Robot-fighting clubs and schools want newcomers to enter the arena with a machine that can win on its first day. A supplier of competition kits needs a complete antweight combat robot for them, a horizontal spinner in the 150 g class, with its controller ready soldered. It expects to sell 150 a year.

The robot is driven by radio on a flat, smooth floor, against machines of its own weight that also carry spinning weapons. Between fights its owner works at a pit table with small hand tools, and must be able to change the battery, a wheel or a motor without solder or glue. Owners charge the battery outside the robot, on chargers that they already have for 7.4 V packs. The robot travels in a fitted case, which sets its outside size.

Event officials ask for three things. The weapon is locked whenever the robot is outside the arena. The power can be switched off without a hand in the weapon's path. All motors stop when the radio signal is lost.

| Item | Target or limit |
|---|---|
| Mass, ready to fight | 150 g at most |
| Size, weapon in any position | 125 mm wide, 105 mm long, 45 mm high at most |
| Supply | 7.4 V nominal |
| Mean draw, weapon at speed | 17 W at most |
| Running time at that draw | 0.08 h |
| Energy in the weapon | 10 J within 2.5 s of opening the throttle |
| Weapon's reach ahead of the body | 15 mm at least |
| Weapon's lower edge at the front | 20 mm above the floor at most |
| Driving speed at nominal voltage | 1 m/s at least |

---

**Where 150 g goes**

Mass decides almost everything, so I start there. A small outrunner with a steel weapon on it comes to about 45 g, two gearmotors with wheels to 26 g, a two-cell pack to 14 g, and the board, plugs, wire and screws to 11 g. That is 96 g, which leaves 54 g for the body and its cover.

Two more driven wheels would add another 26 g, so there are two wheels at the rear and the nose slides on the floor. The robot steers by the difference in wheel speeds. Standing on its tyres and the lower edge of its nose, it leans forward by 7.7°.

**Over, under or through the body**

The weapon could spin under the floor, through a slot at mid-height, or over the lid. Under the floor, the nose's contact point would lie inside the swept circle, and the front support would have to move out beyond it. A slot would cut through the room that the pack and the board need. Over the lid, the tub stays in one piece, so I put the bar there.

The price is striking height. With the axis square to the tub, the bar's lower edge would pass 20.6 mm above the floor at the front, over the limit. I lean the axis a further 5° toward the nose, which lowers that edge by 41.2 × sin 5° = 3.6 mm, to 17 mm. The bar still clears the heads of the front lid screws by 2 mm.

**Ten joules in a small bar**

The bar sits directly on the motor's M5 stud. A belt would keep hits away from the motor, but it needs a second shaft, two more bearings and a pulley, and I would rather spend those grams on armour.

The bar is 82.4 mm across, 7.8 mm wide and 3 mm thick, with a hook at each end and a 4 mm hole in each arm for the lock pin, and weighs 17.6 g. Its inertia is about 1.24 × 10⁻⁵ kg m², and the bell adds 0.17 × 10⁻⁵. At 12,000 rpm that stores ½ × 1.41 × 10⁻⁵ × 1,257² = 11.1 J. The holes cost about 0.2 J of it. The same bar in aluminium would hold about 7 J even at 14,300 rpm. The length limit would allow a radius near 52 mm, but that adds about 4 g, and the heaviest build has only about 1 g to spare.

The motor is a 2204 size at 2,300 rpm/V, so its free speed is 17,000 rpm. Wheels and logic take 0.4 A × 7.4 V = 3 W of the 17 W allowed, so the driver holds the weapon to 14 W. It also holds the windings to 5 A, which gives 0.02 N m. I estimate 1.8 s to 12,000 rpm and a top speed of 14,300 rpm.

The M5 lock nut clamps the bar to the motor's knurled boss, which drives it. The bar turns anticlockwise seen from above, so a hit tightens the nut.

The motor's 3 mm shaft is the weak link. A side hit acts 8.1 mm above the middle of the upper bearing. With a section modulus of 2.65 mm³ and an assumed yield of 1,000 MPa, the shaft bends at 2.65 × 1,000 / 8.1 ≈ 330 N. The bar's arm, in wear steel, stands about 1 kN at the hook. It is stressed most at the hub, and only about half as much at the pin's hole. To give up 11.1 J at the shaft's 330 N, the hook would have to travel 11.1 / 330 = 0.034 m, so a hard hit will bend the shaft. The upper bearing sees 2.1 times the hit. I make the motor removable with four screws, but one with a stronger shaft and bearings must still be found.

**Holding the motor in plastic**

At 330 N, 18 mm above the base, the motor tips with 6 N m. The two far screws, 19 mm from the tipping edge, take about 160 N each. Liquid thread locker would have to be renewed at every motor change, so the screws have a dry nylon patch, and a spare motor comes with four new ones. Tightened to 0.3 N m on top of the patch's drag, an M3 screw clamps with about 500 N, which is 9 MPa under a 9 mm washer. PETG creeps under load, faster beside a warm motor, so the clamping that remains must be tested before release. Under the screws the pad is 3.8 mm thick and printed solid. Side load goes into a pilot 2.4 mm deep around the base, so the screws do not have to locate it. M3 × 8 screws reach exactly through the base's 3.4 mm of thread.

**Body and lid**

At 150 a year a mould is hard to justify, and filament printing gives pockets, guards and ribs in one piece. I choose PETG, which is tough and prints flat at this size. The tub prints floor down. Its side walls are 5 mm thick at the belt beside the front of the bays, and lean in above and below so that a blade tends to glance off.

The width limit leaves room for a 5 mm guard outside each wheel, open above, below and behind. Each tyre runs 1.75 mm from its guard. The lid is 1.6 mm PETG, printed on its top face, with vents and a cut-out for the bell.

**Driving**

An N20 gearmotor at 30:1 gives 730 rpm at 6 V, which its bridge makes from the 7.4 V pack at 80% duty. On a 32.5 mm wheel that is π × 0.0325 × 730 / 60 = 1.24 m/s. A 50:1 gearbox would give 0.74 m/s and fail. Stall torque is 0.029 N m. Even with the robot's whole weight on the two tyres and a friction coefficient of 1, they slip at 0.012 N m, so the wheels spin before the motors stall.

Each gearbox slides outward into a closed pocket, which takes its torque. A block under the lid stands between the two motors' backs and over their cans, so no glue is needed. The wheels push onto the D-shafts with about 50 N.

**Power, wires and the safety rules**

The running time needs 2.3 A × 0.08 h = 184 mAh. A 180 mAh pack would fall short, so I take 250 mAh. The pack sits in a flat-walled pocket to the right of the weapon motor, on hook-and-loop tape, and one board with radio, drivers and fuse lies to the left. The pack's leads pass behind the motor's ring wall. Each weapon phase has two leads and two 3 A poles. No wire crosses a moving joint. With both wheels jammed the pack's plug would carry its full 3 A rating at 7.4 V and slightly more as the pack runs down, so the board measures the pack's whole current and trims the weapon's power to keep it within 3 A.

A key reaches the slide switch through the lid or through a slot in the floor, where the tub stands between hand and bar. For the pits, a 3 × 32 mm pin drops through the bar and the same lid opening into a slit socket. Standing beside the bar, the pin would still let it swing through about 150°, which officials may not accept as locked. The hole in each arm leaves it about 2°. Pin and key come with the robot.

**Building and servicing**

The board's insert and the pack's tape go in first. Each wheel is held in its well while its gearmotor is pushed out into pocket and hub. The board slides 0.7 mm under its lips and takes one screw. Then come the weapon motor from above with its screws from below, the pack, the lid with three screws, and last the bar, washer and nut. Service runs the other way, so every battery change starts by taking off the bar.

**Check against the brief**

- **Mass:** about 145 g, and 149 g with everything at its heaviest. These are estimates, to be weighed, and the lead sleeve, moved switch, thicker rim and stronger motor must fit into the last gram or be paid for elsewhere.
- **Size:** met, at 112 × 94 × 38 mm.
- **Supply:** met, at 7.4 V.
- **Mean draw:** 17 W by calculation, with no margin, so to be tested.
- **Running time:** met by calculation, using 74% of the pack.
- **Weapon energy:** 11.1 J at 12,000 rpm. The time to reach it is to be tested.
- **Reach:** met, at 22 mm.
- **Striking height:** met, at 17 mm.
- **Driving speed:** met by calculation. With all the weight dragging on the nose at a friction coefficient of 0.3, it still makes about 1.1 m/s. On a nearly flat pack it will drop to about 1 m/s or below.
- **Service without solder or glue:** met. Motors and pack are on plugs, so nothing is soldered, and a wheel strips off against the tub's wall as its gearmotor is drawn back. The weapon motor's screws lock by their dry patch, and spare packs come with their self-adhesive tape already on. How many battery changes the lid screws' plastic holes and the nut's nylon ring will stand has still to be found by trial.
- **Charging outside the robot:** met. The pack lifts out, with the XH balance plug and RCY plug that common 7.4 V chargers take.
- **Weapon lock:** met, with the pin through the bar's arm.
- **Safe switching:** missed. With the robot standing, the floor slot is only about 4 mm above the ground, and a key, which must reach 5.4 mm up to the slider, will hardly pass that gap. The switch must move to the rear wall, where room for it, its hold and its leads to the board have still to be worked out. That is only about 3 mm behind the bar's circle, so it must still be worked by the key and not by a finger.
- **Stop on loss of signal:** to be tested, since the firmware is still to be written.

These weak spots are all open, and those in the pack's leads and the tub's rim must be put right. The pack's own leads ahead of the fuse are unprotected. They need a tough sleeve, on spare packs too, for which room under the lid has to be found. There is no removable power link on the outside, which some events require. Some also require a start inside a cube of about 100 mm, and at 112 mm wide this robot does not sit square in one. The tub's wall thins to 0.6 mm at the rim beside the bays and on the wheel guards, runs out altogether at the bays' front outer corners, and will chip, so the slope must be made steeper to thicken the rim. Upside down, the robot rests on its weapon stud and cannot be relied on to drive. The supplier has yet to say whether that will do, and whether its events need the link or the cube, which would mean adding a link or narrowing the body.

The model that follows does not have the moved switch, the lead sleeve, the thicker rim and the stronger motor yet. All four must be made before the first robot is sold.

design.py (build123d, millimetres) builds the pieces and their assembly, and ends with product, the parts list, where each made piece names the folder of its shop programs. Its other words: bodies: what moves as one, the first standing still; joins: how the copies of a body hold; joints: a tree, each at 0 in the pose drawn; couples: gears, screws, belts and cables; rolls: how it runs on the floor; cables: drawn only; order: each copy with the way it comes from, and how far; show: about six seconds of the product at work; along: threaded on before the wire is fixed; yearly: how many are made in a year; spec: the ratings, loads, sizes and flows of such a product; drives: what moves each axis; unit: two parts of one bought reducer or screw. Part 1 of 2:

FILE: design.py
"""150 g antweight combat robot: two driven wheels, a sliding nose and an overhead spinning bar."""
from collections import namedtuple
from math import asin, atan2, cos, degrees, hypot, radians, sin, sqrt, tan

from build123d import *


# Sizes are in the tub's frame: x to the robot's left, y to the rear, z = 0 on its underside.
# Tub, outside
TUB_H = 17.6
BELT_LOW, BELT_HIGH = 5, 12.6  # the upright band of the outer wall
UNDERCUT, SLOPE = 2.2, 4.4  # how far the lower and upper bands lean in
NOSE_X, NOSE_Y = 5.7, -19.6
CHEEK_X, CHEEK_Y = 44, -9.7
GUARD_ROOT_Y, GUARD_X, GUARD_Y = 9, 56, 14
GUARD_WALL = 5
SIDE_X, REAR_Y = 39.4, 43.8
# Tub, inside
FLOOR = 1.4
BAY_FRONT_Y, BAY_REAR_Y = -7.3, 29
BAY_WIDE_X, BAY_X = 39, 37.4
BAY_STEP_Y = (8, 10.5)
BAY_CHAMFER = 1.8
MOTOR_BAY_X = 28.5
CRADLE_X, CRADLE_H = 12.5, 9
POCKET_PLAY, ROOF_SAG = 0.15, 0.2  # play a side, and more under the bridged roof
POCKET_LEAD = 0.5
SHAFT_HOLE_D = 4.4
RING_R, RING_WALL, RING_GAP = 15, 1.4, 8
SEAT_H, SEAT_PLAY, SEAT_LEAD = 2.4, 0.15, 0.5  # the pilot for the weapon motor's base
PAD_T, COUNTERBORE_D, M3_CLEAR, CLIP_WELL_D = 3.8, 9.4, 3.4, 7.4
AIR_HOLE_D, AIR_MOUTH_D = 4, 6
RAIL_W, RAIL_LAP, OUTER_RAIL_Y = 1.6, 0.6, 13.5  # the board's rails
LIP, LIP_H, LIP_PLAY, FRONT_LIP_L = 0.7, 1.6, 0.15, 4.6  # dovetails over the board's front and outer edges
BOARD_SLIDE = 0.7  # the board goes this far forward and outward under them
RADIO_FLOOR, RADIO_GAP = 1, 0.2  # the floor under the radio's shield, and the air between
INSERT_D, INSERT_L, INSERT_BOSS_D = 3, 3, 6.4  # M2 heat-set insert for the board's screw
KEY_SLOT_W, KEY_SLOT_L = 3, 8  # opening in the floor under the power switch's slider
LOCK_AT, LOCK_BORE, LOCK_BOSS_D, LOCK_TOP, LOCK_SLIT = (14.6, 17.6), 2.9, 5.4, 11, 0.8  # socket for a 3 mm weapon lock pin
NEST_PLAY, NEST_WALL, NEST_FLOOR, NEST_TOP = 0.3, 2, 2.6, 11.6  # the pack's pocket
NEST_NOTCH_W, NEST_NOTCH_Z, SHELF_Y = 6, 9, 14  # the way out for the pack's leads, and the end of the shelf under its spare plug
BOSS_R, BOSS_FOOT = 2.4, 4.5
PILOT_D, PILOT_DEPTH, PILOT_LEAD = 1.7, 9, 0.3
LID_SCREWS = [(17.5, -10.1), (-17.5, -10.1), (0, 45.7)]

# Lid
LID_T = 1.6
LID_HOLE_D = 2.6
LID_CORNER_Y, LID_TIP_Y = -6.2, -12.7
LID_MOUTH_X = 14.8
SLOT_W, SLOT_X, SLOT_REAR_Y, SLOT_KNEE_Y, SLOT_TOE = 3.2, (25, 31.7), 22, 2.3, 3.3
HATCH_X, HATCH_Y, HATCH_W, HATCH_FRONT_Y, HATCH_WEB, HATCH_R = 15.7, 16.4, 6.6, 4.8, 1.3, 1.4
KEEPER_W, KEEPER_Z, KEEPER_LAP, KEEPER_PLAY, KEEPER_LEAD = 7, 13.6, 5, 0.15, 0.3  # the block that shuts the gearmotors in
RELIEF_X, RELIEF_Y, RELIEF_DEPTH = (15, 22.4), (-2.6, 10), 0.6  # headroom for the pack's leads

# Weapon
WEAPON_LEAN = 5  # the axis leans toward the nose
BAR_TOP_Z = 27
BAR_T, BAR_W, BAR_R, BAR_HUB_R = 3, 7.8, 41.2, 6
HOOK_R, HOOK_ANGLE = 34, 19
LOCK_HOLE_R, LOCK_HOLE_D = 22.8, 4  # in each arm, over the lock's socket; the 3 mm pin leans 5 degrees in it
HEEL_FILLET, ROOT_FILLET, HUB_FILLET = 2, 1.5, 2
BAR_TURN, BELL_TURN, NUT_TURN = 35, -83, 5
STUD_D, STUD_L, STUD_PLAIN, STUD_PLAY = 5, 12, 3.4, 0.04  # M5 propeller shaft
WASHER_D, WASHER_BORE, WASHER_T = 10, 5.3, 1  # ISO 7089 M5
WIDE_WASHER_D, WIDE_WASHER_BORE, WIDE_WASHER_T, MOTOR_SCREW_L = 9, 3.2, 0.8, 8  # ISO 7093 M3 on the motor's screws
NUT_AF, NUT_HEX_H, NUT_H, NUT_COLLAR_D = 8, 3.3, 5, 7.7  # DIN 985 M5

# Weapon motor, size 2204: heights from the underside of its base
MOTOR_H, BELL_R = 16.7, 13.95
CAP_SEAM, NOTCH_Z, SPOKE_RIM_Z, CAP_FLAT_Z = 12, 12.8, 14.5, 16.3
CAP_FLAT_R, CAP_BOSS_R, CAP_INNER_R = 7.5, 4.3, 11.4
WINDOWS, WINDOW_W, WINDOW_ROOT_R = 5, 7, 4.7
SERRATIONS = 20
BASE_R, BASE_T, TUBE_D, TUBE_TOP = 13, 3.4, 9, 11.6
BASE_HOLES = [(16 / 2, 45), (19 / 2, 135), (16 / 2, 225), (19 / 2, 315)]  # M3 at 16 and 19
BASE_WINDOW_R, BASE_WINDOWS = 9, (180, 270, 0)
BEARING_BORE, BEARING_D, BEARING_W, INNER_RING_D = 3, 7, 3, 4.3  # 683
LOW_BEARING_Z = 1.5
SHIM_T, CLIP_T, CLIP_D, GROOVE_D = 0.25, 0.6, 6, 2.3  # DIN 6799 2.3
SHAFT_FOOT, SHAFT_TOP = 0.1, 20
TEETH, STATOR_R, STATOR_T, STATOR_Z = 12, 11, 4, 6.2  # 22 x 4 stack, its height
STATOR_HUB_R, TOOTH_W, SHOE_T, SHOE_GAP = 5.8, 1.4, 0.7, 1.4
TURNS, WIRE_D, COIL_R, COIL_W = 7, 0.54, 6.3, 4.2
FLUX_Z, FLUX_T, SPIGOT = 4.4, 1, 1
MAGNETS, MAGNET_T, MAGNET_H, MAGNET_ARC = 14, 1.7, 5, 21
SLEEVE_W, SLEEVE_T, SLEEVE_FROM, SLEEVE_TO, SLEEVE_Z = 6.5, 2.4, 8, 18.5, 1.2
WEAPON_WATTS = 14  # the most that its driver draws from the pack

# Wheels
AXLE_Y, AXLE_Z, WHEEL_X = 35.8, 9.2, 46
TYRE_R, TYRE_W, TYRE_LIP_R, TYRE_EDGE = 16.25, 6.5, 11.8, 0.9
RIBS, RIB_GROOVE_R, RIB_DEPTH, TYRE_SEAM = 54, 0.42, 0.35, 0.15
RIM_R, RIM_T, RIM_W = 12.8, 2.6, 4.2
HUB_D, HUB_NECK_D, HUB_NECK_L = 7.6, 5.6, 3.9
HUB_RECESS_D, HUB_RECESS_DEPTH, HUB_VENT_D = 5.2, 1, 1.8
HUB_BORE = 2.95  # a push fit on the gearmotor's shaft
SPOKES, SPOKE_ROOT_W, SPOKE_TIP_W, WHEEL_TURN = 3, 2.6, 4.4, 55

# N20 gearmotor: z along its shaft, 0 on the gearbox's face
GEAR_FACE_X = 36.5
N20_W, N20_H, GEARBOX_L, CAN_L = 10, 12, 9, 15
OUT_D, OUT_FLAT, OUT_L, OUT_FLAT_L = 3, 2.5, 9.3, 8
BUSH_D, BUSH_L, FACE_HOLE_PITCH = 3.9, 0.6, 9
PLATE_T, MID_PLATE_Z = 0.8, -6.2
POST_D, POSTS = 2, [(-3.4, 4.4), (3.4, -4.4)]
CAN_WALL, END_CAP_L, END_BOSS_D, END_BOSS_L = 0.5, 1.3, 5, 1
TERMINAL_PITCH, TERMINAL_L = 7, 1.5
CAP_TAB_W, CAP_TAB_L, DIMPLE_D, DIMPLE_DEPTH, DIMPLE_Z = 2.2, 1.6, 1.4, 0.25, -10.8
SPINDLE_D, ARMATURE_R, ARMATURE_L, POLE_T = 1, 3.9, 7, 1.4
GEAR_CENTRES, PIN_D, PIN_ANGLES = 3, 0.8, (35, 95)
STAGES = [(16, 31), (14, 33), (13, 35), (14, 34)]  # teeth of pinion and wheel, 29.86:1
STAGE_Z = [(-8.1, -7), (-5.3, -4.3), (-4.1, -3.1), (-2.7, -0.9)]
RUN_PLAY = 0.04

# Control board: its own origin is the front inner corner of its underside
BOARD_X, BOARD_Y, BOARD_W, BOARD_L = 18.2, -4.8, 19, 33
BOARD_T, BOARD_R = 0.8, 1
EAR_AT, EAR_R, EAR_HOLE_D = (-2.8, 28.4), 2.8, 2.2  # for its screw, under the leads
RADIO_W, RADIO_L, RADIO_T, RADIO_X, ANTENNA_L = 13.2, 16.6, 2.4, 12.2, 5.4  # ESP32-C6-MINI-1
BALANCE_AT, RIGHT_AT, LEFT_AT, WEAPON_AT = (2.7, 5.9), (2.6, 29.5), (8.3, 29.5), (15.2, 28.6)
SWITCH_AT, BUTTON_AT = (2.7, 16.4), (13.5, 16.6)
SWITCH_W, SWITCH_L, SWITCH_H, SLIDER_W, SLIDER_L, SWITCH_THROW = 3.6, 9, 3.5, 1.5, 2, 2
PEG_D, PEG_PITCH = 0.9, 6.8  # the slide switch's locating pegs
# Top-entry sockets: back and front are their reach to -x and +x, mated is the height with the plug
Socket = namedtuple("Socket", "rows pins pitch hole length back front height mated pin")
XH = Socket(1, 3, 2.5, 0.95, 9.9, 2.35, 3.4, 7, 9.8, 0.64)  # JST XH
PH = Socket(1, 2, 2, 0.75, 5.9, 1.7, 2.8, 6, 8, 0.5)  # JST PH
PHD = Socket(2, 3, 2, 0.75, 7.9, 2.5, 2.5, 6.5, 8.8, 0.5)  # PHD 2.0
SOCKET_WALL, SOCKET_FLOOR, PLUG_PLAY, PIN_TAIL, CRIMP_DEPTH = 0.6, 1.6, 0.05, 1.3, 0.6
CONTACT_GRIP = 0.04  # a plug's contacts are this much tighter than their pins

# Pack
PACK_W, PACK_L, PACK_R, PACK_AT, PACK_TURN = 16, 33, 1.5, (-23.4, 10.7), -19
PACK_T = 12
BAND_L, BAND_STEP = 14, 0.2  # the wrap is thicker over the tape at the leads' end
FASTENER_W, FASTENER_L, FASTENER_T = 12.7, 25, 1.25  # each half of the hook-and-loop tape under the pack
SPARE_AT, SPARE_TURN = (-36, 7.2), -10  # the pack's second plug, unused, on edge beside it
SPARE_W, SPARE_L, SPARE_H, SPARE_PITCH, SPARE_GRIP_L = 2.8, 13.6, 5.4, 2.5, 4.2  # JST RCY

# The robot stands on its tyres and the lower edge of its nose
SKID_Y = NOSE_Y + UNDERCUT
PITCH = degrees(asin(TYRE_R / hypot(AXLE_Y - SKID_Y, AXLE_Z)) - atan2(AXLE_Z, AXLE_Y - SKID_Y))
TUB = Pos(0, 0, -SKID_Y * sin(radians(PITCH))) * Rot(PITCH, 0, 0)
MOTOR = Pos(0, 0, BAR_TOP_Z) * Rot(WEAPON_LEAN, 0, 0) * Pos(0, 0, -BAR_T - MOTOR_H)
RING_Y = (BAR_TOP_Z - TUB_H) * tan(radians(WEAPON_LEAN))  # the weapon axis at the rim
BOARD_Z = RADIO_FLOOR + RADIO_GAP + RADIO_T
PACK_Z = NEST_FLOOR + 2 * FASTENER_T
BOARD = Pos(BOARD_X, BOARD_Y, BOARD_Z)
PACK = Pos(*PACK_AT) * Rot(0, 0, PACK_TURN)
SPARE = Pos(*SPARE_AT, NEST_TOP + SPARE_H / 2) * Rot(0, 0, SPARE_TURN)
DRIVE = {side: Plane((side * GEAR_FACE_X, AXLE_Y, AXLE_Z), (0, side, 0), (side, 0, 0)).location for side in (1, -1)}
CAN_FRONT, CAN_BACK = -GEARBOX_L, -GEARBOX_L - CAN_L
BOARD_SCREW = (BOARD_X + EAR_AT[0], BOARD_Y + EAR_AT[1])
UP = (Align.CENTER, Align.CENTER, Align.MIN)
DOWN = (Align.CENTER, Align.CENTER, Align.MAX)


def polar(r, angle):
    return r * cos(radians(angle)), r * sin(radians(angle))


GEAR_PINS = [polar(GEAR_CENTRES, a) for a in PIN_ANGLES]
GEAR_AXES = [GEAR_PINS[0], GEAR_PINS[1], GEAR_PINS[0]]


def both_sides(half):
    """The left half of an outline, front to rear, closed by its mirror image."""
    return [*half, *((-x, y) for x, y in reversed(half))]


def level(z):
    return Plane.XY.offset(z)


def turned(profile):
    """A solid of revolution about z from (radius, z) corners."""
    with BuildPart(mode=Mode.PRIVATE) as body:
        with BuildSketch(Plane.XZ):
            Polygon(*profile, align=None)
        revolve(axis=Axis.Z)
    return body.part


def ring(bore, outside, height):
    with BuildPart() as part:
        Cylinder(outside / 2, height, align=UP)
        Cylinder(bore / 2, height, align=UP, mode=Mode.SUBTRACT)
    return part.part


def rear_ear():
    """Outline of the rear screw's boss, and of the lid's ear over it."""
    x, y = LID_SCREWS[2]
    with BuildSketch(mode=Mode.PRIVATE) as ear:
        with BuildLine():
            left = PointArcTangentLine((BOSS_FOOT, REAR_Y), CenterArc((x, y), BOSS_R, 0, 360, mode=Mode.PRIVATE), Side.RIGHT)
            tip = left @ 1
            ThreePointArc(tip, (x, y + BOSS_R), (-tip.X, tip.Y))
            Polyline((-tip.X, tip.Y), (-BOSS_FOOT, REAR_Y), (BOSS_FOOT, REAR_Y))
        make_face()
    return ear.sketch


# ---------------------------------------------------------------- made pieces

def make_tub():
    pocket_w, pocket_h = N20_W + 2 * POCKET_PLAY, N20_H + 2 * POCKET_PLAY + ROOF_SAG
    roof = AXLE_Z + N20_H / 2 + POCKET_PLAY + ROOF_SAG
    pad, board_top, switch_y = Plane(MOTOR), BOARD_Z + BOARD_T, BOARD_Y + SWITCH_AT[1]
    nest_w, nest_l = PACK_W + 2 * NEST_PLAY, PACK_L + 2 * NEST_PLAY
    with BuildPart() as tub:
        # Armour: an upright belt between an undercut and a slope
        with BuildSketch():
            Polygon(*both_sides([(NOSE_X, NOSE_Y), (CHEEK_X, CHEEK_Y), (CHEEK_X, GUARD_ROOT_Y), (GUARD_X, GUARD_Y), (GUARD_X, REAR_Y)]), align=None)
        extrude(amount=TUB_H)
        for end, inward, rise in ((0, UNDERCUT, BELT_LOW), (-1, SLOPE, TUB_H - BELT_HIGH)):
            face = tub.faces().sort_by(Axis.Z)[end]
            chamfer([e for e in face.edges() if e.center().Y < REAR_Y - 1], inward, rise, reference=face)
        # Wheel wells, open above, below and behind
        sweep_of_guard = (GUARD_Y - GUARD_ROOT_Y) / (GUARD_X - CHEEK_X)
        well = [(x, GUARD_ROOT_Y + (x - CHEEK_X) * sweep_of_guard + GUARD_WALL * hypot(1, sweep_of_guard)) for x in (SIDE_X, GUARD_X - GUARD_WALL)]
        with BuildSketch():
            Polygon(*well, (GUARD_X - GUARD_WALL, REAR_Y), (SIDE_X, REAR_Y), align=None)
            mirror(about=Plane.YZ)
        extrude(amount=TUB_H, mode=Mode.SUBTRACT)
        # Bay for pack and board, its floor chamfered behind the undercut
        with BuildPart(mode=Mode.SUBTRACT) as bay:
            with BuildSketch(level(FLOOR)):
                Polygon(*both_sides([(BAY_WIDE_X, BAY_FRONT_Y), (BAY_WIDE_X, BAY_REAR_Y)]), align=None)
            extrude(amount=TUB_H)
            chamfer(bay.faces().sort_by(Axis.Z)[0].edges().sort_by(Axis.Y)[:3], BAY_CHAMFER)
            with BuildSketch():
                Polygon((BAY_WIDE_X, BAY_STEP_Y[0]), (BAY_WIDE_X, BAY_REAR_Y), (BAY_X, BAY_REAR_Y), (BAY_X, BAY_STEP_Y[1]), align=None)
                mirror(about=Plane.YZ)
            extrude(amount=TUB_H + FLOOR, mode=Mode.SUBTRACT)
        # Pocket whose flat walls take the pack's knocks, with a shelf beside it for the spare plug
        with BuildSketch(level(FLOOR)):
            with Locations(PACK):
                RectangleRounded(nest_w + 2 * NEST_WALL, nest_l + 2 * NEST_WALL, NEST_WALL)
            with Locations((-BAY_WIDE_X, BAY_FRONT_Y)):
                Rectangle(BAY_WIDE_X + PACK_AT[0], SHELF_Y - BAY_FRONT_Y, align=(Align.MIN, Align.MIN))
        extrude(amount=NEST_TOP - FLOOR)
        with BuildSketch(level(NEST_FLOOR)):
            with Locations(PACK):
                RectangleRounded(nest_w, nest_l, PACK_R)
        extrude(amount=TUB_H, mode=Mode.SUBTRACT)
        with Locations(PACK * Pos(nest_w / 2, nest_l / 2, NEST_NOTCH_Z)):
            Box(2 * NEST_NOTCH_W, NEST_NOTCH_W, TUB_H, align=UP, mode=Mode.SUBTRACT)
        # Motor bay with a cradle under each can
        with BuildSketch(level(CRADLE_H)):
            Polygon(*both_sides([(MOTOR_BAY_X, BAY_REAR_Y), (MOTOR_BAY_X, AXLE_Y + pocket_w / 2)]), align=None)
        extrude(amount=TUB_H, mode=Mode.SUBTRACT)
        with BuildSketch(level(FLOOR)):
            Polygon(*both_sides([(CRADLE_X, BAY_REAR_Y), (CRADLE_X, AXLE_Y + pocket_w / 2)]), align=None)
        extrude(amount=TUB_H, mode=Mode.SUBTRACT)
        # Covered pockets for the N20 gearboxes, 12 x 10, with a lead-in under the roof
        with Locations((0, AXLE_Y, roof)):
            Box(2 * GEAR_FACE_X, pocket_w, pocket_h, align=DOWN, mode=Mode.SUBTRACT)
        with Locations((0, AXLE_Y, AXLE_Z)):
            Cylinder(SHAFT_HOLE_D / 2, 2 * SIDE_X, rotation=(0, 90, 0), mode=Mode.SUBTRACT)
        mouths = [e for e in tub.edges().filter_by(Axis.Y) if abs(abs(e.center().X) - MOTOR_BAY_X) < 0.01 and abs(e.center().Z - roof) < 0.01]
        chamfer(mouths, POCKET_LEAD)
        # Rails under the board's edges, and the boss for its screw
        with BuildSketch(level(FLOOR)):
            with Locations((BOARD_X + RAIL_LAP - RAIL_W, BAY_FRONT_Y)):
                Rectangle(RAIL_W, BOARD_Y + BALANCE_AT[1] + XH.pitch - BAY_FRONT_Y, align=(Align.MIN, Align.MIN))
            with Locations((BOARD_X, BAY_FRONT_Y)):
                Rectangle(FRONT_LIP_L, BOARD_Y + RAIL_LAP - BAY_FRONT_Y, align=(Align.MIN, Align.MIN))
            with Locations((BOARD_X + RAIL_LAP, BAY_REAR_Y)):
                Rectangle(RAIL_W, BAY_REAR_Y - switch_y - KEY_SLOT_L / 2, align=(Align.MAX, Align.MAX))
            with Locations((BAY_X, BAY_REAR_Y)):
                Rectangle(BAY_X - BOARD_X, BAY_REAR_Y - BOARD_Y - BOARD_L + RAIL_LAP, align=(Align.MAX, Align.MAX))
                Rectangle(BAY_X - BOARD_X - BOARD_W + RAIL_LAP, BAY_REAR_Y - OUTER_RAIL_Y, align=(Align.MAX, Align.MAX))
            with Locations(BOARD_SCREW):
                Circle(INSERT_BOSS_D / 2)
        extrude(amount=BOARD_Z - FLOOR)
        with Locations(BOARD_SCREW):
            Cylinder(INSERT_D / 2, BOARD_Z, align=UP, mode=Mode.SUBTRACT)
        # Dovetail lips hold the board down beside the pack's plug and the weapon's
        stop_y = BOARD_Y - LIP_PLAY
        with BuildSketch(Plane.YZ.offset(BOARD_X)):
            Polygon((BAY_FRONT_Y, BOARD_Z), (stop_y, BOARD_Z), (stop_y, board_top), (stop_y + LIP, board_top + LIP), (stop_y + LIP, board_top + LIP_H),
                    (BAY_FRONT_Y, board_top + LIP_H), align=None)
        extrude(amount=FRONT_LIP_L)
        with BuildSketch(Plane.XZ.offset(-BAY_REAR_Y)):
            Polygon((BAY_X, board_top), (BAY_X, board_top + LIP_H), (BAY_X - LIP, board_top + LIP_H), (BAY_X - LIP, board_top + LIP), align=None)
        extrude(amount=BAY_REAR_Y - OUTER_RAIL_Y)
        # Well for the radio's shield
        with Locations((BOARD_X + RADIO_X - BOARD_SLIDE / 2, BOARD_Y + ANTENNA_L, RADIO_FLOOR)):
            Box(RADIO_W, RADIO_L - ANTENNA_L + BOARD_SLIDE, FLOOR, align=(Align.CENTER, Align.MIN, Align.MIN), mode=Mode.SUBTRACT)
        # A key works the power switch from below, with the tub between hand and bar
        with BuildSketch():
            with Locations((BOARD_X - KEY_SLOT_W / 2 + 0.4, switch_y)):
                RectangleRounded(KEY_SLOT_W, KEY_SLOT_L, 1)
        extrude(amount=FLOOR, mode=Mode.SUBTRACT)
        # Weapon lock: outside the arena a 3 x 32 pin stands through the bar and the lid's opening, gripped by this slit socket
        with BuildSketch(level(FLOOR)):
            with Locations(LOCK_AT):
                Circle(LOCK_BOSS_D / 2)
                Rectangle(LOCK_BOSS_D, LOCK_SLIT, align=(Align.MAX, Align.CENTER), mode=Mode.SUBTRACT)
                Circle(LOCK_BORE / 2, mode=Mode.SUBTRACT)
        extrude(amount=LOCK_TOP - FLOOR)
        with Locations((*LOCK_AT, LOCK_TOP)):
            Cone(LOCK_BORE / 2, LOCK_BORE / 2 + PILOT_LEAD, 2 * PILOT_LEAD, align=DOWN, mode=Mode.SUBTRACT)
        # Ring wall and leaning pad for the weapon motor, with a gap for its leads
        with BuildPart():
            with Locations(MOTOR):
                Cylinder(RING_R + RING_WALL, 2 * TUB_H)
            with Locations((0, BAY_FRONT_Y, FLOOR)):
                Box(2 * BAY_X, BAY_REAR_Y - BAY_FRONT_Y, TUB_H - FLOOR, align=(Align.CENTER, Align.MIN, Align.MIN), mode=Mode.INTERSECT)
        with BuildSketch(pad):
            Rectangle(RING_GAP, RING_R + 2 * RING_WALL, align=(Align.CENTER, Align.MIN))
        extrude(amount=TUB_H, mode=Mode.SUBTRACT)
        # The ring narrows at its foot to a pilot, which locates the motor's base and takes the hits' shear
        seat_r = BASE_R + SEAT_PLAY
        add(MOTOR * turned([(0, 0), (seat_r, 0), (seat_r, SEAT_H - SEAT_LEAD), (seat_r + SEAT_LEAD, SEAT_H), (RING_R, SEAT_H), (RING_R, TUB_H), (0, TUB_H)]), mode=Mode.SUBTRACT)
        # Well for the shaft's clip, and the motor's screws and washers sunk from below
        with Locations(MOTOR):
            Cylinder(CLIP_WELL_D / 2, 1, align=DOWN, mode=Mode.SUBTRACT)
            with Locations(*[polar(*hole) for hole in BASE_HOLES]):
                Cylinder(M3_CLEAR / 2, PAD_T, align=DOWN, mode=Mode.SUBTRACT)
                with Locations((0, 0, -PAD_T)):
                    Cylinder(COUNTERBORE_D / 2, TUB_H, align=DOWN, mode=Mode.SUBTRACT)
            # Air for the windings: the bell draws it up through the base's windows
            with Locations(*[polar(BASE_WINDOW_R, a) for a in BASE_WINDOWS]):
                Cylinder(AIR_HOLE_D / 2, PAD_T, align=DOWN, mode=Mode.SUBTRACT)
                with Locations((0, 0, -PAD_T)):
                    Cylinder(AIR_MOUTH_D / 2, TUB_H, align=DOWN, mode=Mode.SUBTRACT)
        # Lid screws
        extrude(rear_ear(), amount=TUB_H, dir=(0, 0, 1))
        with Locations(*[(x, y, TUB_H) for x, y in LID_SCREWS]):
            Cylinder(PILOT_D / 2, PILOT_DEPTH, align=DOWN, mode=Mode.SUBTRACT)
            Cone(PILOT_D / 2, PILOT_D / 2 + PILOT_LEAD, 2 * PILOT_LEAD, align=DOWN, mode=Mode.SUBTRACT)
    return tub.part


def make_lid():
    with BuildPart() as lid:
        with BuildSketch():
            Polygon(*both_sides([(LID_MOUTH_X, LID_TIP_Y), (SIDE_X, LID_CORNER_Y), (SIDE_X, REAR_Y)]), align=None)
            # Cut-out for the bell, open to the front
            with Locations((0, RING_Y)):
                Circle(RING_R, mode=Mode.SUBTRACT)
                Rectangle(2 * LID_MOUTH_X, RING_R, align=(Align.CENTER, Align.MAX), mode=Mode.SUBTRACT)
            # Dog-leg vents
            with BuildSketch(mode=Mode.SUBTRACT):
                for x in SLOT_X:
                    with BuildLine():
                        Polyline((x, SLOT_REAR_Y), (x, SLOT_KNEE_Y), (x - SLOT_TOE, SLOT_KNEE_Y - SLOT_TOE))
                        offset(amount=SLOT_W / 2)
                    make_face()
                mirror(about=Plane.YZ)
            # Opening over the power switch
            with BuildSketch(mode=Mode.SUBTRACT) as hatch:
                with Locations((HATCH_X, HATCH_Y)):
                    Circle(HATCH_W / 2)
                    Rectangle(HATCH_W, HATCH_Y - HATCH_FRONT_Y, align=(Align.CENTER, Align.MAX))
                with Locations((0, RING_Y)):
                    Circle(RING_R + HATCH_WEB, mode=Mode.SUBTRACT)
                fillet(hatch.vertices().sort_by(Axis.Y)[:3], HATCH_R)
        extrude(amount=LID_T)
        extrude(rear_ear(), amount=LID_T, dir=(0, 0, 1))
        with Locations(*LID_SCREWS):
            Cylinder(BOSS_R, LID_T, align=UP)
            Cylinder(LID_HOLE_D / 2, LID_T, align=UP, mode=Mode.SUBTRACT)
        # Keeper: it stands between the gearmotors' backs and over their cans, so that they need no glue
        back_x, can_z, foot_z = GEAR_FACE_X + CAN_BACK - KEEPER_PLAY, AXLE_Z + N20_H / 2 + KEEPER_PLAY - TUB_H, KEEPER_Z - TUB_H
        with BuildSketch(Plane.XZ.offset(-AXLE_Y)):
            Polygon(*both_sides([(back_x - KEEPER_LEAD, foot_z), (back_x, foot_z + KEEPER_LEAD), (back_x, can_z), (back_x + KEEPER_LAP, can_z), (back_x + KEEPER_LAP, 0)]), align=None)
        extrude(amount=KEEPER_W / 2, both=True)
        # Headroom where the pack's leads bend out of their plug
        with BuildSketch():
            with Locations((RELIEF_X[0], RELIEF_Y[0])):
                RectangleRounded(RELIEF_X[1] - RELIEF_X[0], RELIEF_Y[1] - RELIEF_Y[0], HATCH_R, align=(Align.MIN, Align.MIN))
            with Locations((0, RING_Y)):
                Circle(RING_R + HATCH_WEB, mode=Mode.SUBTRACT)
        extrude(amount=RELIEF_DEPTH, mode=Mode.SUBTRACT)
    return lid.part


def make_bar():
    half = BAR_W / 2
    with BuildPart() as bar:
        with BuildSketch() as outline:
            # Two hooks: arcs of one ring that end in a radial striking face
            with PolarLocations(0, 2):
                Polygon((0, 0), (2 * BAR_R, 0), polar(2 * BAR_R, HOOK_ANGLE), align=None)
            Circle(HOOK_R, mode=Mode.SUBTRACT)
            Rectangle(2 * BAR_R + 1, BAR_W)
            Circle(BAR_HUB_R)
            Circle(BAR_R, mode=Mode.INTERSECT)
            for r, radius in ((BAR_R, HEEL_FILLET), (HOOK_R, ROOT_FILLET), (BAR_HUB_R, HUB_FILLET)):
                fillet([v for v in outline.vertices() if abs(abs(v.Y) - half) < 0.01 and abs(hypot(v.X, v.Y) - r) < 0.01], radius)
            Circle(STUD_D / 2, mode=Mode.SUBTRACT)  # reamed for the M5 propeller shaft; turning anticlockwise, a hit tightens the nut
            with PolarLocations(LOCK_HOLE_R, 2):  # for the weapon lock's pin
                Circle(LOCK_HOLE_D / 2, mode=Mode.SUBTRACT)
        extrude(amount=BAR_T)
    return bar.part


def pin_places(socket):
    """Pins along y, front to rear; in two rows, the inner pin of each pair comes first."""
    return [((row - (socket.rows - 1) / 2) * socket.pitch, (k - (socket.pins - 1) / 2) * socket.pitch) for k in range(socket.pins) for row in range(socket.rows)]


SWITCH_PEGS = [(0, side * PEG_PITCH / 2) for side in (1, -1)]


def make_control_board():
    sockets = [(BALANCE_AT, XH), (RIGHT_AT, PH), (LEFT_AT, PH), (WEAPON_AT, PHD)]
    holes = [*((place, pin_places(socket), socket.hole) for place, socket in sockets), (SWITCH_AT, SWITCH_PEGS, PEG_D), (EAR_AT, [(0, 0)], EAR_HOLE_D)]
    with BuildPart() as board:
        with BuildSketch() as outline:
            Rectangle(BOARD_W, BOARD_L, align=(Align.MIN, Align.MIN))
            with Locations(EAR_AT):
                Circle(EAR_R)
                Rectangle(-EAR_AT[0], 2 * EAR_R, align=(Align.MIN, Align.CENTER))
            fillet([v for v in outline.vertices() if v.X > -0.01 and 0.01 < v.Y < BOARD_L - 0.01], BOARD_R / 2)
            fillet([v for v in outline.vertices() if v.Y < 0.01 or v.Y > BOARD_L - 0.01], BOARD_R)
            for place, pins, d in holes:
                with Locations(place), Locations(*pins):
                    Circle(d / 2, mode=Mode.SUBTRACT)
        extrude(amount=BOARD_T)
    return board.part


# ---------------------------------------------------------------- weapon motor (bought)

def make_motor_base():
    with BuildPart() as base:
        Cylinder(BASE_R, BASE_T, align=UP)
        chamfer(base.edges().filter_by(GeomType.CIRCLE), 0.4)
        Cylinder(TUBE_D / 2, TUBE_TOP, align=UP)
        Cylinder(STATOR_HUB_R - 0.5, STATOR_Z, align=UP)
        # Two bearing seats with a shoulder between them
        Cylinder(BEARING_D / 2 - 0.4, TUBE_TOP, align=UP, mode=Mode.SUBTRACT)
        Cylinder(BEARING_D / 2, LOW_BEARING_Z + BEARING_W, align=UP, mode=Mode.SUBTRACT)
        with Locations((0, 0, TUBE_TOP)):
            Cylinder(BEARING_D / 2, BEARING_W, align=DOWN, mode=Mode.SUBTRACT)
        # Tapped holes, air windows and the way for the leads
        with BuildSketch():
            with Locations(*[polar(*hole) for hole in BASE_HOLES]):
                Circle(3 / 2)
            for angle in BASE_WINDOWS:
                with Locations(polar(BASE_WINDOW_R, angle)):
                    SlotOverall(5.5, 4, rotation=angle + 90)
        extrude(amount=BASE_T, mode=Mode.SUBTRACT)
        with Locations((0, SLEEVE_FROM, SLEEVE_Z)):
            Box(SLEEVE_W, BASE_R, BASE_T, align=(Align.CENTER, Align.MIN, Align.MIN), mode=Mode.SUBTRACT)
    return base.part


def make_lead_sleeve():
    with BuildPart() as sleeve:
        with BuildSketch(Plane.XZ.offset(-SLEEVE_FROM)):
            with Locations((0, SLEEVE_Z + SLEEVE_T / 2)):
                RectangleRounded(SLEEVE_W, SLEEVE_T, 1)
        extrude(amount=SLEEVE_FROM - SLEEVE_TO)
    return sleeve.part


def make_stator_core():
    with BuildPart() as core:
        with BuildSketch(level(STATOR_Z)):
            Circle(STATOR_R)
            Circle(STATOR_R - SHOE_T, mode=Mode.SUBTRACT)
            with PolarLocations(STATOR_R, TEETH, start_angle=180 / TEETH):
                Rectangle(4 * SHOE_T, SHOE_GAP, mode=Mode.SUBTRACT)
            with PolarLocations(0, TEETH):
                Rectangle(STATOR_R - SHOE_T / 2, TOOTH_W, align=(Align.MIN, Align.CENTER))
            Circle(STATOR_HUB_R)
            Circle(TUBE_D / 2, mode=Mode.SUBTRACT)
        extrude(amount=STATOR_T)
    return core.part


def make_stator_winding():
    """Twelve coils and their links; each coil builds up toward the shoe, where the slot is wider."""
    middle = STATOR_Z + STATOR_T / 2
    with BuildPart() as winding:
        with BuildPart(mode=Mode.PRIVATE) as coil:
            for k in range(TURNS):
                r = COIL_R + k * WIRE_D
                width = min(2 * r * tan(radians(180 / TEETH)) - 0.2, COIL_W)
                with BuildPart() as layer:
                    with BuildSketch(Plane.YZ.offset(r)):
                        with Locations((0, middle)):
                            SlotOverall(STATOR_T + width - TOOTH_W + 0.2, width, rotation=90)
                    extrude(amount=WIRE_D)
                    chamfer(layer.edges().filter_by(Axis.X, reverse=True), WIRE_D / 3)
            with Locations((0, 0, middle)):
                Box(2 * STATOR_R, TOOTH_W, STATOR_T, mode=Mode.SUBTRACT)
        with PolarLocations(0, TEETH):
            add(coil.part)
        with Locations((0, 0, STATOR_Z - 1.2)):
            add(ring(2 * STATOR_HUB_R, 2 * (COIL_R + WIRE_D / 2), WIRE_D))
    return winding.part


def make_bell_cap():
    spigot_r, plain_r, stud_r, tip = BELL_R - FLUX_T, (STUD_D - STUD_PLAY) / 2, STUD_D / 2, MOTOR_H + STUD_L
    ceiling = CAP_FLAT_Z - 1.4
    with BuildPart() as cap:
        add(turned([(0, SHAFT_TOP), (BEARING_BORE / 2, SHAFT_TOP), (BEARING_BORE / 2, TUBE_TOP), (INNER_RING_D / 2, TUBE_TOP), (3.2, CAP_SEAM + 0.6), (3.2, ceiling),
                    (CAP_FLAT_R - 0.5, ceiling), (CAP_INNER_R, NOTCH_Z + 0.6), (CAP_INNER_R, CAP_SEAM - SPIGOT), (spigot_r, CAP_SEAM - SPIGOT), (spigot_r, CAP_SEAM),
                    (BELL_R - 0.15, CAP_SEAM), (BELL_R, CAP_SEAM + 0.15), (BELL_R, SPOKE_RIM_Z - 0.4), (BELL_R - 0.4, SPOKE_RIM_Z), (CAP_FLAT_R, CAP_FLAT_Z),
                    (CAP_BOSS_R, CAP_FLAT_Z), (CAP_BOSS_R, MOTOR_H), (plain_r, MOTOR_H), (plain_r, MOTOR_H + STUD_PLAIN), (stud_r, MOTOR_H + STUD_PLAIN),
                    (stud_r, tip - 0.5), (stud_r - 0.5, tip), (1, tip), (0, tip - 1)]))
        # Five windows, each running out through the rim as a step
        with BuildSketch(level(NOTCH_Z)):
            with PolarLocations(WINDOW_ROOT_R + BELL_R / 2, WINDOWS):
                SlotOverall(BELL_R, WINDOW_W)
        extrude(amount=MOTOR_H - NOTCH_Z, mode=Mode.SUBTRACT)
        # Knurl on the boss that drives the bar
        with BuildSketch(level(MOTOR_H)):
            with PolarLocations(CAP_BOSS_R - 0.5, SERRATIONS):
                Rectangle(1.4, 0.35)
        extrude(amount=-0.15, mode=Mode.SUBTRACT)
    return cap.part


def make_flux_ring():
    return ring(2 * (BELL_R - FLUX_T), 2 * BELL_R, CAP_SEAM - FLUX_Z)


def make_rotor_magnet():
    outer = BELL_R - FLUX_T
    with BuildPart() as magnet:
        with BuildSketch(Plane.XZ):
            with Locations((outer - MAGNET_T / 2, STATOR_Z + STATOR_T / 2)):
                Rectangle(MAGNET_T, MAGNET_H)
        revolve(axis=Axis.Z, revolution_arc=MAGNET_ARC)
    return magnet.part


def make_motor_shaft():
    r, groove_top = BEARING_BORE / 2, LOW_BEARING_Z - SHIM_T + 0.025
    groove_foot = groove_top - CLIP_T - 0.05
    with BuildPart() as shaft:
        add(turned([(0, SHAFT_FOOT), (r - 0.2, SHAFT_FOOT), (r, SHAFT_FOOT + 0.2), (r, groove_foot), (GROOVE_D / 2, groove_foot), (GROOVE_D / 2, groove_top),
                    (r, groove_top), (r, SHAFT_TOP - 0.3), (r - 0.3, SHAFT_TOP), (0, SHAFT_TOP)]))
    return shaft.part


def make_bearing_outer_ring():
    return ring(INNER_RING_D + 0.1, BEARING_D, BEARING_W)  # with balls and shields in one


def make_bearing_inner_ring():
    return ring(BEARING_BORE, INNER_RING_D, BEARING_W)


def make_shaft_shim():
    return ring(BEARING_BORE + 0.05, INNER_RING_D, SHIM_T)


def make_shaft_clip():
    with BuildPart() as clip:
        with BuildSketch():
            Circle(CLIP_D / 2)
            Circle(GROOVE_D / 2, mode=Mode.SUBTRACT)
            Rectangle(CLIP_D, 0.85 * GROOVE_D, align=(Align.MIN, Align.CENTER), mode=Mode.SUBTRACT)
        extrude(amount=CLIP_T)
    return clip.part


# ---------------------------------------------------------------- gearmotors and wheels (bought)

def can_section(inset=0.0):
    with BuildSketch(mode=Mode.PRIVATE) as section:
        Circle(N20_H / 2 - inset)
        Rectangle(N20_W - 2 * inset, N20_H, mode=Mode.INTERSECT)
    return section.sketch


def pitch_radius(stage, member):
    """Pitch radius of a stage's pinion (0) or wheel (1), less the play."""
    return GEAR_CENTRES * STAGES[stage][member] / sum(STAGES[stage]) - RUN_PLAY  # the teeth are left off


def cap_tabs():
    """The brush cap's two tabs, crimped into notches in the can's rim."""
    with BuildSketch(mode=Mode.PRIVATE) as tabs:
        add(can_section())
        add(can_section(CAN_WALL), mode=Mode.SUBTRACT)
        Rectangle(CAP_TAB_W, 2 * N20_H, mode=Mode.INTERSECT)
    return tabs.sketch


def make_motor_can():
    with BuildPart() as can:
        with BuildSketch(level(CAN_FRONT)):
            add(can_section())
        extrude(amount=END_CAP_L - CAN_L)
        with BuildSketch(level(CAN_FRONT - CAN_WALL)):
            add(can_section(CAN_WALL))
        extrude(amount=-CAN_L, mode=Mode.SUBTRACT)
        with Locations((0, 0, CAN_FRONT)):
            Cylinder(SPINDLE_D / 2, CAN_WALL, align=DOWN, mode=Mode.SUBTRACT)
        with BuildSketch(level(CAN_BACK + END_CAP_L)):
            add(cap_tabs())
        extrude(amount=CAP_TAB_L, mode=Mode.SUBTRACT)
        # Dimples that stop the magnets
        with GridLocations(0, N20_H, 1, 2), Locations((0, 0, DIMPLE_Z)):
            Cylinder(DIMPLE_D / 2, 2 * DIMPLE_DEPTH, rotation=(90, 0, 0), mode=Mode.SUBTRACT)
    return can.part


def make_field_magnet():
    with BuildPart() as magnet:
        with BuildSketch(level(CAN_FRONT - 2)):
            add(can_section(CAN_WALL))
            Circle(N20_H / 2 - CAN_WALL - POLE_T, mode=Mode.SUBTRACT)
            Polygon((0, 0), polar(N20_H, 40), polar(N20_H, 140), align=None, mode=Mode.INTERSECT)
        extrude(amount=-ARMATURE_L - 1)
    return magnet.part


def make_brush_cap():
    with BuildPart() as cap:
        with BuildSketch(level(CAN_BACK)):
            add(can_section())
        extrude(amount=END_CAP_L)
        with BuildSketch(level(CAN_BACK + END_CAP_L)):
            add(cap_tabs())
        extrude(amount=CAP_TAB_L)
        with Locations((0, 0, CAN_BACK)):
            Cylinder(END_BOSS_D / 2, END_BOSS_L, align=DOWN)
            with GridLocations(0, TERMINAL_PITCH, 1, 2):
                Box(1.5, 0.3, TERMINAL_L, align=DOWN)
            # Brushes, either side of the commutator
            with GridLocations(0, 2.5, 1, 2):
                Box(1.2, 0.4, END_CAP_L + 1.5, align=UP)
            Cylinder(SPINDLE_D / 2, 2 * END_CAP_L, mode=Mode.SUBTRACT)
    return cap.part


def make_armature():
    """Spindle, three wound poles, commutator and pinion."""
    top = CAN_FRONT - 2.5
    with BuildPart() as armature:
        with BuildSketch(level(top)):
            Circle(ARMATURE_R)
            with PolarLocations(ARMATURE_R, 3):
                Rectangle(3, 1, mode=Mode.SUBTRACT)
        extrude(amount=-ARMATURE_L)
        with Locations((0, 0, top - ARMATURE_L / 2)), PolarLocations(1.9, 3, start_angle=60):
            Box(2.2, 2.8, ARMATURE_L + 2)
        with Locations((0, 0, CAN_BACK)):
            Cylinder((SPINDLE_D - RUN_PLAY) / 2, STAGE_Z[0][1] - CAN_BACK, align=UP)
        with Locations((0, 0, CAN_BACK + END_CAP_L + 0.1)):
            Cylinder(1, 4, align=UP)
        with Locations((0, 0, CAN_FRONT - CAN_WALL - 0.1)):
            Cylinder(1, 2, align=DOWN)
        with Locations((0, 0, STAGE_Z[0][0])):
            Cylinder(pitch_radius(0, 0), STAGE_Z[0][1] - STAGE_Z[0][0], align=UP)
    return armature.part


def make_gear_frame():
    """Three brass plates on two posts, with the two gear pins and the output bush."""
    with BuildPart() as frame:
        with BuildSketch(level(-GEARBOX_L), level(MID_PLATE_Z), level(-PLATE_T)):
            RectangleRounded(N20_W, N20_H, 0.8)
        extrude(amount=PLATE_T)
        Cylinder(BUSH_D / 2, BUSH_L, align=UP)
        with Locations((0, 0, -PLATE_T)):
            Cylinder(OUT_D / 2, PLATE_T + BUSH_L, align=UP, mode=Mode.SUBTRACT)
            with GridLocations(0, FACE_HOLE_PITCH, 1, 2):
                Cylinder(1.6 / 2, PLATE_T, align=UP, mode=Mode.SUBTRACT)
        with BuildSketch(level(MID_PLATE_Z)):
            Circle(SPINDLE_D / 2)
            with Locations(GEAR_PINS[0]):
                Circle(pitch_radius(1, 0) + 0.2)
        extrude(amount=PLATE_T, mode=Mode.SUBTRACT)
        with Locations((0, 0, -GEARBOX_L)):
            Cylinder(1.2, PLATE_T, align=UP, mode=Mode.SUBTRACT)
        with Locations(*POSTS):
            Cylinder(POST_D / 2, GEARBOX_L, align=DOWN)
        with Locations(*GEAR_PINS):
            Cylinder((PIN_D - RUN_PLAY) / 2, GEARBOX_L, align=DOWN)
    return frame.part


def compound_gear(stage):
    """The wheel of one stage with the pinion of the next."""
    (low, high), top = STAGE_Z[stage], STAGE_Z[stage + 1][1] + 0.05
    with BuildPart() as gear:
        with Locations((0, 0, low)):
            Cylinder(pitch_radius(stage, 1), high - low, align=UP)
            Cylinder(pitch_radius(stage + 1, 0), top - low, align=UP)
            Cylinder(PIN_D / 2, top - low, align=UP, mode=Mode.SUBTRACT)
    return gear.part


def make_first_gear():
    return compound_gear(0)


def make_second_gear():
    return compound_gear(1)


def make_third_gear():
    return compound_gear(2)


def make_output_shaft():
    low, high = STAGE_Z[3]
    with BuildPart() as shaft:
        with Locations((0, 0, low)):
            Cylinder((OUT_D - RUN_PLAY) / 2, OUT_L - low, align=UP)
            Cylinder(pitch_radius(3, 1), high - low, align=UP)
            Cylinder((SPINDLE_D - RUN_PLAY) / 2, low - MID_PLATE_Z, align=DOWN)
        chamfer(shaft.edges().sort_by(Axis.Z)[-1], 0.3)
        with Locations((OUT_FLAT - OUT_D / 2, 0, OUT_L)):
            Box(OUT_D, OUT_D, OUT_FLAT_L, align=(Align.MIN, Align.CENTER, Align.MAX), mode=Mode.SUBTRACT)
    return shaft.part


def make_wheel_hub():
    with BuildPart() as hub:
        with BuildSketch(level(-RIM_W / 2)):
            Circle(RIM_R)
            Circle(RIM_R - RIM_T, mode=Mode.SUBTRACT)
            with PolarLocations(0, SPOKES):
                reach = RIM_R - RIM_T
                Polygon((1, -SPOKE_ROOT_W / 2), (reach, -SPOKE_TIP_W / 2), (reach + 1, 0), (reach, SPOKE_TIP_W / 2), (1, SPOKE_ROOT_W / 2), align=None)
            Circle(HUB_D / 2)
        extrude(amount=RIM_W)
        with Locations((0, 0, -RIM_W / 2)):
            Cylinder(HUB_NECK_D / 2, HUB_NECK_L, align=DOWN)
        with Locations((0, 0, RIM_W / 2)):
            Cylinder(HUB_RECESS_D / 2, HUB_RECESS_DEPTH, align=DOWN, mode=Mode.SUBTRACT)
            Cylinder(HUB_VENT_D / 2, RIM_W, align=DOWN, mode=Mode.SUBTRACT)
        # D-bore for the N20's 3 mm shaft, with its lead-in; it ends in a step on which the shaft's tip stops
        with BuildSketch(level(GEAR_FACE_X + OUT_L - WHEEL_X)):
            Circle(HUB_BORE / 2)
            with Locations((OUT_FLAT - OUT_D / 2, 0)):
                Rectangle(OUT_D, OUT_D, align=(Align.MIN, Align.CENTER), mode=Mode.SUBTRACT)
        extrude(amount=-OUT_L, mode=Mode.SUBTRACT)
        with Locations((0, 0, -RIM_W / 2 - HUB_NECK_L)):
            Cone(OUT_D / 2 + 0.3, OUT_D / 2 - 0.6, 0.9, align=UP, mode=Mode.SUBTRACT)
    return hub.part


def make_tyre():
    with BuildPart() as tyre:
        Cylinder(TYRE_R, TYRE_W)
        fillet(tyre.edges().filter_by(GeomType.CIRCLE), TYRE_EDGE)
        Cylinder(TYRE_LIP_R, TYRE_W, mode=Mode.SUBTRACT)
        Cylinder(RIM_R, RIM_W, mode=Mode.SUBTRACT)
        with PolarLocations(TYRE_R - RIB_DEPTH + RIB_GROOVE_R, RIBS):
            Cylinder(RIB_GROOVE_R, TYRE_W, mode=Mode.SUBTRACT)
        # The mould's seam round the middle of the tread
        add(turned([(TYRE_R - TYRE_SEAM, 0), (TYRE_R + TYRE_SEAM, -TYRE_SEAM), (TYRE_R + TYRE_SEAM, TYRE_SEAM)]), mode=Mode.SUBTRACT)
    return tyre.part

# ---------------------------------------------------------------- electrics (bought)

def cavity_size(socket):
    return socket.back + socket.front - 2 * SOCKET_WALL, socket.length - 2 * SOCKET_WALL


def wire_socket(socket):
    """A shrouded top-entry socket, its pins clipped under the board; the slot in one wall keys the plug."""
    middle = (socket.front - socket.back) / 2
    with BuildPart() as body:
        with Locations((middle, 0)):
            Box(socket.back + socket.front, socket.length, socket.height, align=UP)
        with Locations((middle, 0, SOCKET_FLOOR)):
            Box(*cavity_size(socket), socket.height, align=UP, mode=Mode.SUBTRACT)
        with Locations((-socket.back, 0, SOCKET_FLOOR)):
            Box(4 * SOCKET_WALL, 1.5, socket.height, align=UP, mode=Mode.SUBTRACT)
        with Locations((0, 0, -BOARD_T - PIN_TAIL)), Locations(*pin_places(socket)):
            Box(socket.pin, socket.pin, socket.height + PIN_TAIL, align=UP)
    return body.part


def wire_plug(socket):
    middle, (width, inside) = (socket.front - socket.back) / 2, cavity_size(socket)
    with BuildPart() as body:
        with Locations((middle, 0, SOCKET_FLOOR)):
            Box(width - PLUG_PLAY, inside - PLUG_PLAY, socket.mated - SOCKET_FLOOR, align=UP)
        with Locations((middle, 0, socket.mated)):
            Box(width - PLUG_PLAY, socket.length, 0.8, align=DOWN)
        with Locations((-socket.back, 0, SOCKET_FLOOR + 1)):
            Box(2 * SOCKET_WALL, 1.3, socket.mated - SOCKET_FLOOR - 1, align=(Align.MIN, Align.CENTER, Align.MIN))
        # Contacts from below, and the leads' cavities down to the crimps from above
        with Locations(*pin_places(socket)):
            Box(socket.pin - CONTACT_GRIP, socket.pin - CONTACT_GRIP, socket.height, align=UP, mode=Mode.SUBTRACT)
            with Locations((0, 0, socket.mated)):
                Box(socket.pitch - SOCKET_WALL, socket.pitch - SOCKET_WALL, CRIMP_DEPTH, align=DOWN, mode=Mode.SUBTRACT)
    return body.part


def make_balance_socket():
    return wire_socket(XH)


def make_balance_plug():
    return wire_plug(XH)


def make_drive_socket():
    return wire_socket(PH)


def make_drive_plug():
    return wire_plug(PH)


def make_weapon_header():
    return wire_socket(PHD)


def make_weapon_plug():
    return wire_plug(PHD)


def make_power_switch():
    with BuildPart() as switch:
        Box(SWITCH_W, SWITCH_L, SWITCH_H, align=UP)
        with Locations((-SWITCH_W / 2, SWITCH_THROW / 2, SWITCH_H / 2)):
            Box(SLIDER_L, SLIDER_W, SLIDER_W, align=(Align.MAX, Align.CENTER, Align.CENTER))
        with Locations(*SWITCH_PEGS):
            Cylinder(PEG_D / 2 - 0.08, 0.5, align=DOWN)
    return switch.part


def make_pair_button():
    with BuildPart() as button:
        Box(5.1, 5.1, 1.2, align=UP)
        chamfer(button.edges().filter_by(Axis.Z), 1)
        Cylinder(1, 1.5, align=UP)
    return button.part


def make_radio_module():
    """Hangs under the board: a thin carrier with the aerial at its front end, and a shield."""
    with BuildPart() as module:
        Box(RADIO_W, RADIO_L, 0.8, align=(Align.CENTER, Align.MIN, Align.MAX))
        with Locations((0, (RADIO_L + ANTENNA_L) / 2)):
            Box(RADIO_W - 1.2, RADIO_L - ANTENNA_L - 0.8, RADIO_T, align=DOWN)
    return module.part


def make_pack():
    with BuildPart() as pack:
        Box(PACK_W - 2 * BAND_STEP, PACK_L, PACK_T - BAND_STEP, align=UP)
        fillet(pack.edges(), PACK_R)
        with BuildPart() as band:
            with Locations((0, (PACK_L - BAND_L) / 2)):
                Box(PACK_W, BAND_L, PACK_T, align=UP)
            fillet(band.edges() - band.edges().group_by(Axis.Y)[0], PACK_R)
    return pack.part


def make_pack_fastener():
    with BuildPart() as tape:
        Box(FASTENER_W, FASTENER_L, FASTENER_T, align=UP)  # its hooks and loops are left off
    return tape.part


def make_supply_plug():
    """The housing shrouds both contacts; its leads enter the thicker end, at +y."""
    with BuildPart() as plug:
        Box(SPARE_W - 0.4, SPARE_L, SPARE_H)
        with Locations((0, (SPARE_L - SPARE_GRIP_L) / 2)):
            Box(SPARE_W, SPARE_GRIP_L, SPARE_H)
        with Locations(*[(0, -SPARE_L / 2, side * SPARE_PITCH / 2) for side in (1, -1)]):
            Box(1, SPARE_L / 2, 1, align=(Align.CENTER, Align.MIN, Align.CENTER), mode=Mode.SUBTRACT)
    return plug.part


# ---------------------------------------------------------------- fasteners (bought)

def make_lock_nut():
    corner_r, flat_r, collar_r, bore_r = NUT_AF / sqrt(3), NUT_AF / 2, NUT_COLLAR_D / 2, STUD_D / 2
    with BuildPart() as nut:
        with BuildSketch():
            RegularPolygon(corner_r, 6)
        extrude(amount=NUT_H)
        add(turned([(bore_r, 0), (flat_r - 0.1, 0), (corner_r + 0.1, 0.45), (corner_r + 0.1, NUT_HEX_H - 0.6), (collar_r, NUT_HEX_H), (collar_r, NUT_H),
                    (bore_r + 0.35, NUT_H), (bore_r + 0.35, NUT_H - 0.4), (bore_r, NUT_H - 0.4)]), mode=Mode.INTERSECT)
        fillet(nut.edges().group_by(Axis.Z)[-1].sort_by(SortBy.LENGTH)[-1], 0.8)
    return nut.part


def make_washer():
    return ring(WASHER_BORE, WASHER_D, WASHER_T)


def make_motor_washer():
    return ring(WIDE_WASHER_BORE, WIDE_WASHER_D, WIDE_WASHER_T)


def make_board_insert():
    with BuildPart() as insert:
        Cylinder(INSERT_D / 2, INSERT_L, align=DOWN)
        Cylinder(2 / 2, INSERT_L, align=DOWN, mode=Mode.SUBTRACT)
    return insert.part


def cross_recess(top, span, depth):
    with BuildPart(mode=Mode.PRIVATE) as recess:
        with Locations((0, 0, top)):
            Box(span, 0.5, depth, align=DOWN)
            Box(0.5, span, depth, align=DOWN)
            Cone(0.4, span / 2, depth, align=DOWN, mode=Mode.INTERSECT)
    return recess.part


def make_board_screw():
    """Pan-head screw ISO 7045 M2 x 4."""
    with BuildPart() as screw:
        Cylinder(2, 1.6, align=UP)
        fillet(screw.edges().sort_by(Axis.Z)[-1], 0.9)
        add(turned([(0, 0), (1, 0), (1, -3.76), (0.75, -4), (0, -4)]))
        add(cross_recess(1.6, 2.2, 1.1), mode=Mode.SUBTRACT)
    return screw.part


def make_lid_screw():
    """Pan-head tapping screw 2.2 x 9.5, cross recess."""
    with BuildPart() as screw:
        Cylinder(2.1, 1.8, align=UP)
        fillet(screw.edges().sort_by(Axis.Z)[-1], 1)
        add(turned([(0, 0), (1.1, 0), (1.1, -7.74), (0.2, -9.5), (0, -9.5)]))
        add(cross_recess(1.8, 2.4, 1.3), mode=Mode.SUBTRACT)
    return screw.part


def make_motor_screw():
    """Button-head screw ISO 7380 M3 x 8."""
    with BuildPart() as screw:
        add(turned([(0, 1.65), (1.15, 1.65), (2.1, 1.2), (2.6, 0.66), (2.85, 0.25), (2.85, 0), (1.5, 0), (1.5, 0.36 - MOTOR_SCREW_L), (1.15, -MOTOR_SCREW_L), (0, -MOTOR_SCREW_L)]))
        with BuildSketch(level(1.65)):
            RegularPolygon(1, 6, major_radius=False)
        extrude(amount=-1.05, mode=Mode.SUBTRACT)
    return screw.part


if __name__ == "__main__":
    motor = TUB * MOTOR
    bell = motor * Rot(0, 0, BELL_TURN)
    drives = [TUB * DRIVE[side] for side in (1, -1)]
    shafts = [drive * Rot(0, 0, WHEEL_TURN) for drive in drives]
    wheels = [shaft * Pos(0, 0, WHEEL_X - GEAR_FACE_X) for shaft in shafts]
    board = TUB * BOARD
    top = board * Pos(0, 0, BOARD_T)
    bearings = [motor * Pos(0, 0, z) for z in (LOW_BEARING_Z, TUBE_TOP - BEARING_W)]
    seats = [motor * Pos(*polar(*hole), -PAD_T) * Rot(180, 0, 0) for hole in BASE_HOLES]
    magnet, outer_ring, inner_ring = make_rotor_magnet(), make_bearing_outer_ring(), make_bearing_inner_ring()
    can, field_magnet, brush_cap, armature, gear_frame = make_motor_can(), make_field_magnet(), make_brush_cap(), make_armature(), make_gear_frame()
    first_gear, second_gear, third_gear, output_shaft = make_first_gear(), make_second_gear(), make_third_gear(), make_output_shaft()
    hub, tyre, fastener, drive_socket, drive_plug = make_wheel_hub(), make_tyre(), make_pack_fastener(), make_drive_socket(), make_drive_plug()
    lid_screw, motor_screw, motor_washer = make_lid_screw(), make_motor_screw(), make_motor_washer()
    assembly = Compound(children=[
        TUB * make_tub(),  # Tub-1
        TUB * Pos(0, 0, TUB_H) * make_lid(),  # Lid-1
        *[TUB * Pos(x, y, TUB_H + LID_T) * lid_screw for x, y in LID_SCREWS],  # Lid screw
        motor * Pos(0, 0, MOTOR_H) * Rot(0, 0, BAR_TURN) * make_bar(),  # Bar-1
        motor * Pos(0, 0, MOTOR_H + BAR_T) * make_washer(),  # Washer-1
        motor * Pos(0, 0, MOTOR_H + BAR_T + WASHER_T) * Rot(0, 0, NUT_TURN) * make_lock_nut(),  # Lock nut-1
        motor * make_motor_base(),  # Motor base-1
        motor * make_lead_sleeve(),  # Lead sleeve-1
        motor * make_stator_core(),  # Stator core-1
        motor * make_stator_winding(),  # Stator winding-1
        *[place * outer_ring for place in bearings],  # Bearing outer ring
        *[place * inner_ring for place in bearings],  # Bearing inner ring
        bell * make_bell_cap(),  # Bell cap-1
        bell * Pos(0, 0, FLUX_Z) * make_flux_ring(),  # Flux ring-1
        *[bell * Rot(0, 0, k * 360 / MAGNETS) * magnet for k in range(MAGNETS)],  # Rotor magnet
        bell * make_motor_shaft(),  # Motor shaft-1
        bell * Pos(0, 0, LOW_BEARING_Z - SHIM_T) * make_shaft_shim(),  # Shaft shim-1
        bell * Pos(0, 0, LOW_BEARING_Z - SHIM_T - CLIP_T) * make_shaft_clip(),  # Shaft clip-1
        *[seat * motor_washer for seat in seats],  # Motor washer
        *[seat * Pos(0, 0, WIDE_WASHER_T) * motor_screw for seat in seats],  # Motor screw
        *[drive * can for drive in drives],  # Motor can
        *[drive * Rot(0, 0, turn) * field_magnet for drive in drives for turn in (0, 180)],  # Field magnet
        *[drive * brush_cap for drive in drives],  # Brush cap
        *[drive * armature for drive in drives],  # Armature
        *[drive * gear_frame for drive in drives],  # Gear frame
        *[drive * Pos(*GEAR_AXES[0]) * first_gear for drive in drives],  # First gear
        *[drive * Pos(*GEAR_AXES[1]) * second_gear for drive in drives],  # Second gear
        *[drive * Pos(*GEAR_AXES[2]) * third_gear for drive in drives],  # Third gear
        *[shaft * output_shaft for shaft in shafts],  # Output shaft
        *[wheel * hub for wheel in wheels],  # Wheel hub
        *[wheel * tyre for wheel in wheels],  # Tyre
        board * make_control_board(),  # Control board-1
        board * Pos(RADIO_X, 0) * make_radio_module(),  # Radio module-1
        top * Pos(*SWITCH_AT) * make_power_switch(),  # Power switch-1
        top * Pos(*BUTTON_AT) * make_pair_button(),  # Pair button-1
        top * Pos(*BALANCE_AT) * make_balance_socket(),  # Balance socket-1
        top * Pos(*BALANCE_AT) * make_balance_plug(),  # Balance plug-1
        *[top * Pos(*place) * drive_socket for place in (LEFT_AT, RIGHT_AT)],  # Drive socket
        *[top * Pos(*place) * drive_plug for place in (LEFT_AT, RIGHT_AT)],  # Drive plug
        top * Pos(*WEAPON_AT) * make_weapon_header(),  # Weapon header-1
        top * Pos(*WEAPON_AT) * make_weapon_plug(),  # Weapon plug-1
        board * Pos(*EAR_AT) * make_board_insert(),  # Board insert-1
        top * Pos(*EAR_AT) * make_board_screw(),  # Board screw-1
        *[TUB * PACK * Pos(0, 0, NEST_FLOOR + k * FASTENER_T) * fastener for k in (0, 1)],  # Pack fastener
        TUB * PACK * Pos(0, 0, PACK_Z) * make_pack(),  # Pack-1
        TUB * SPARE * make_supply_plug(),  # Supply plug-1
    ])
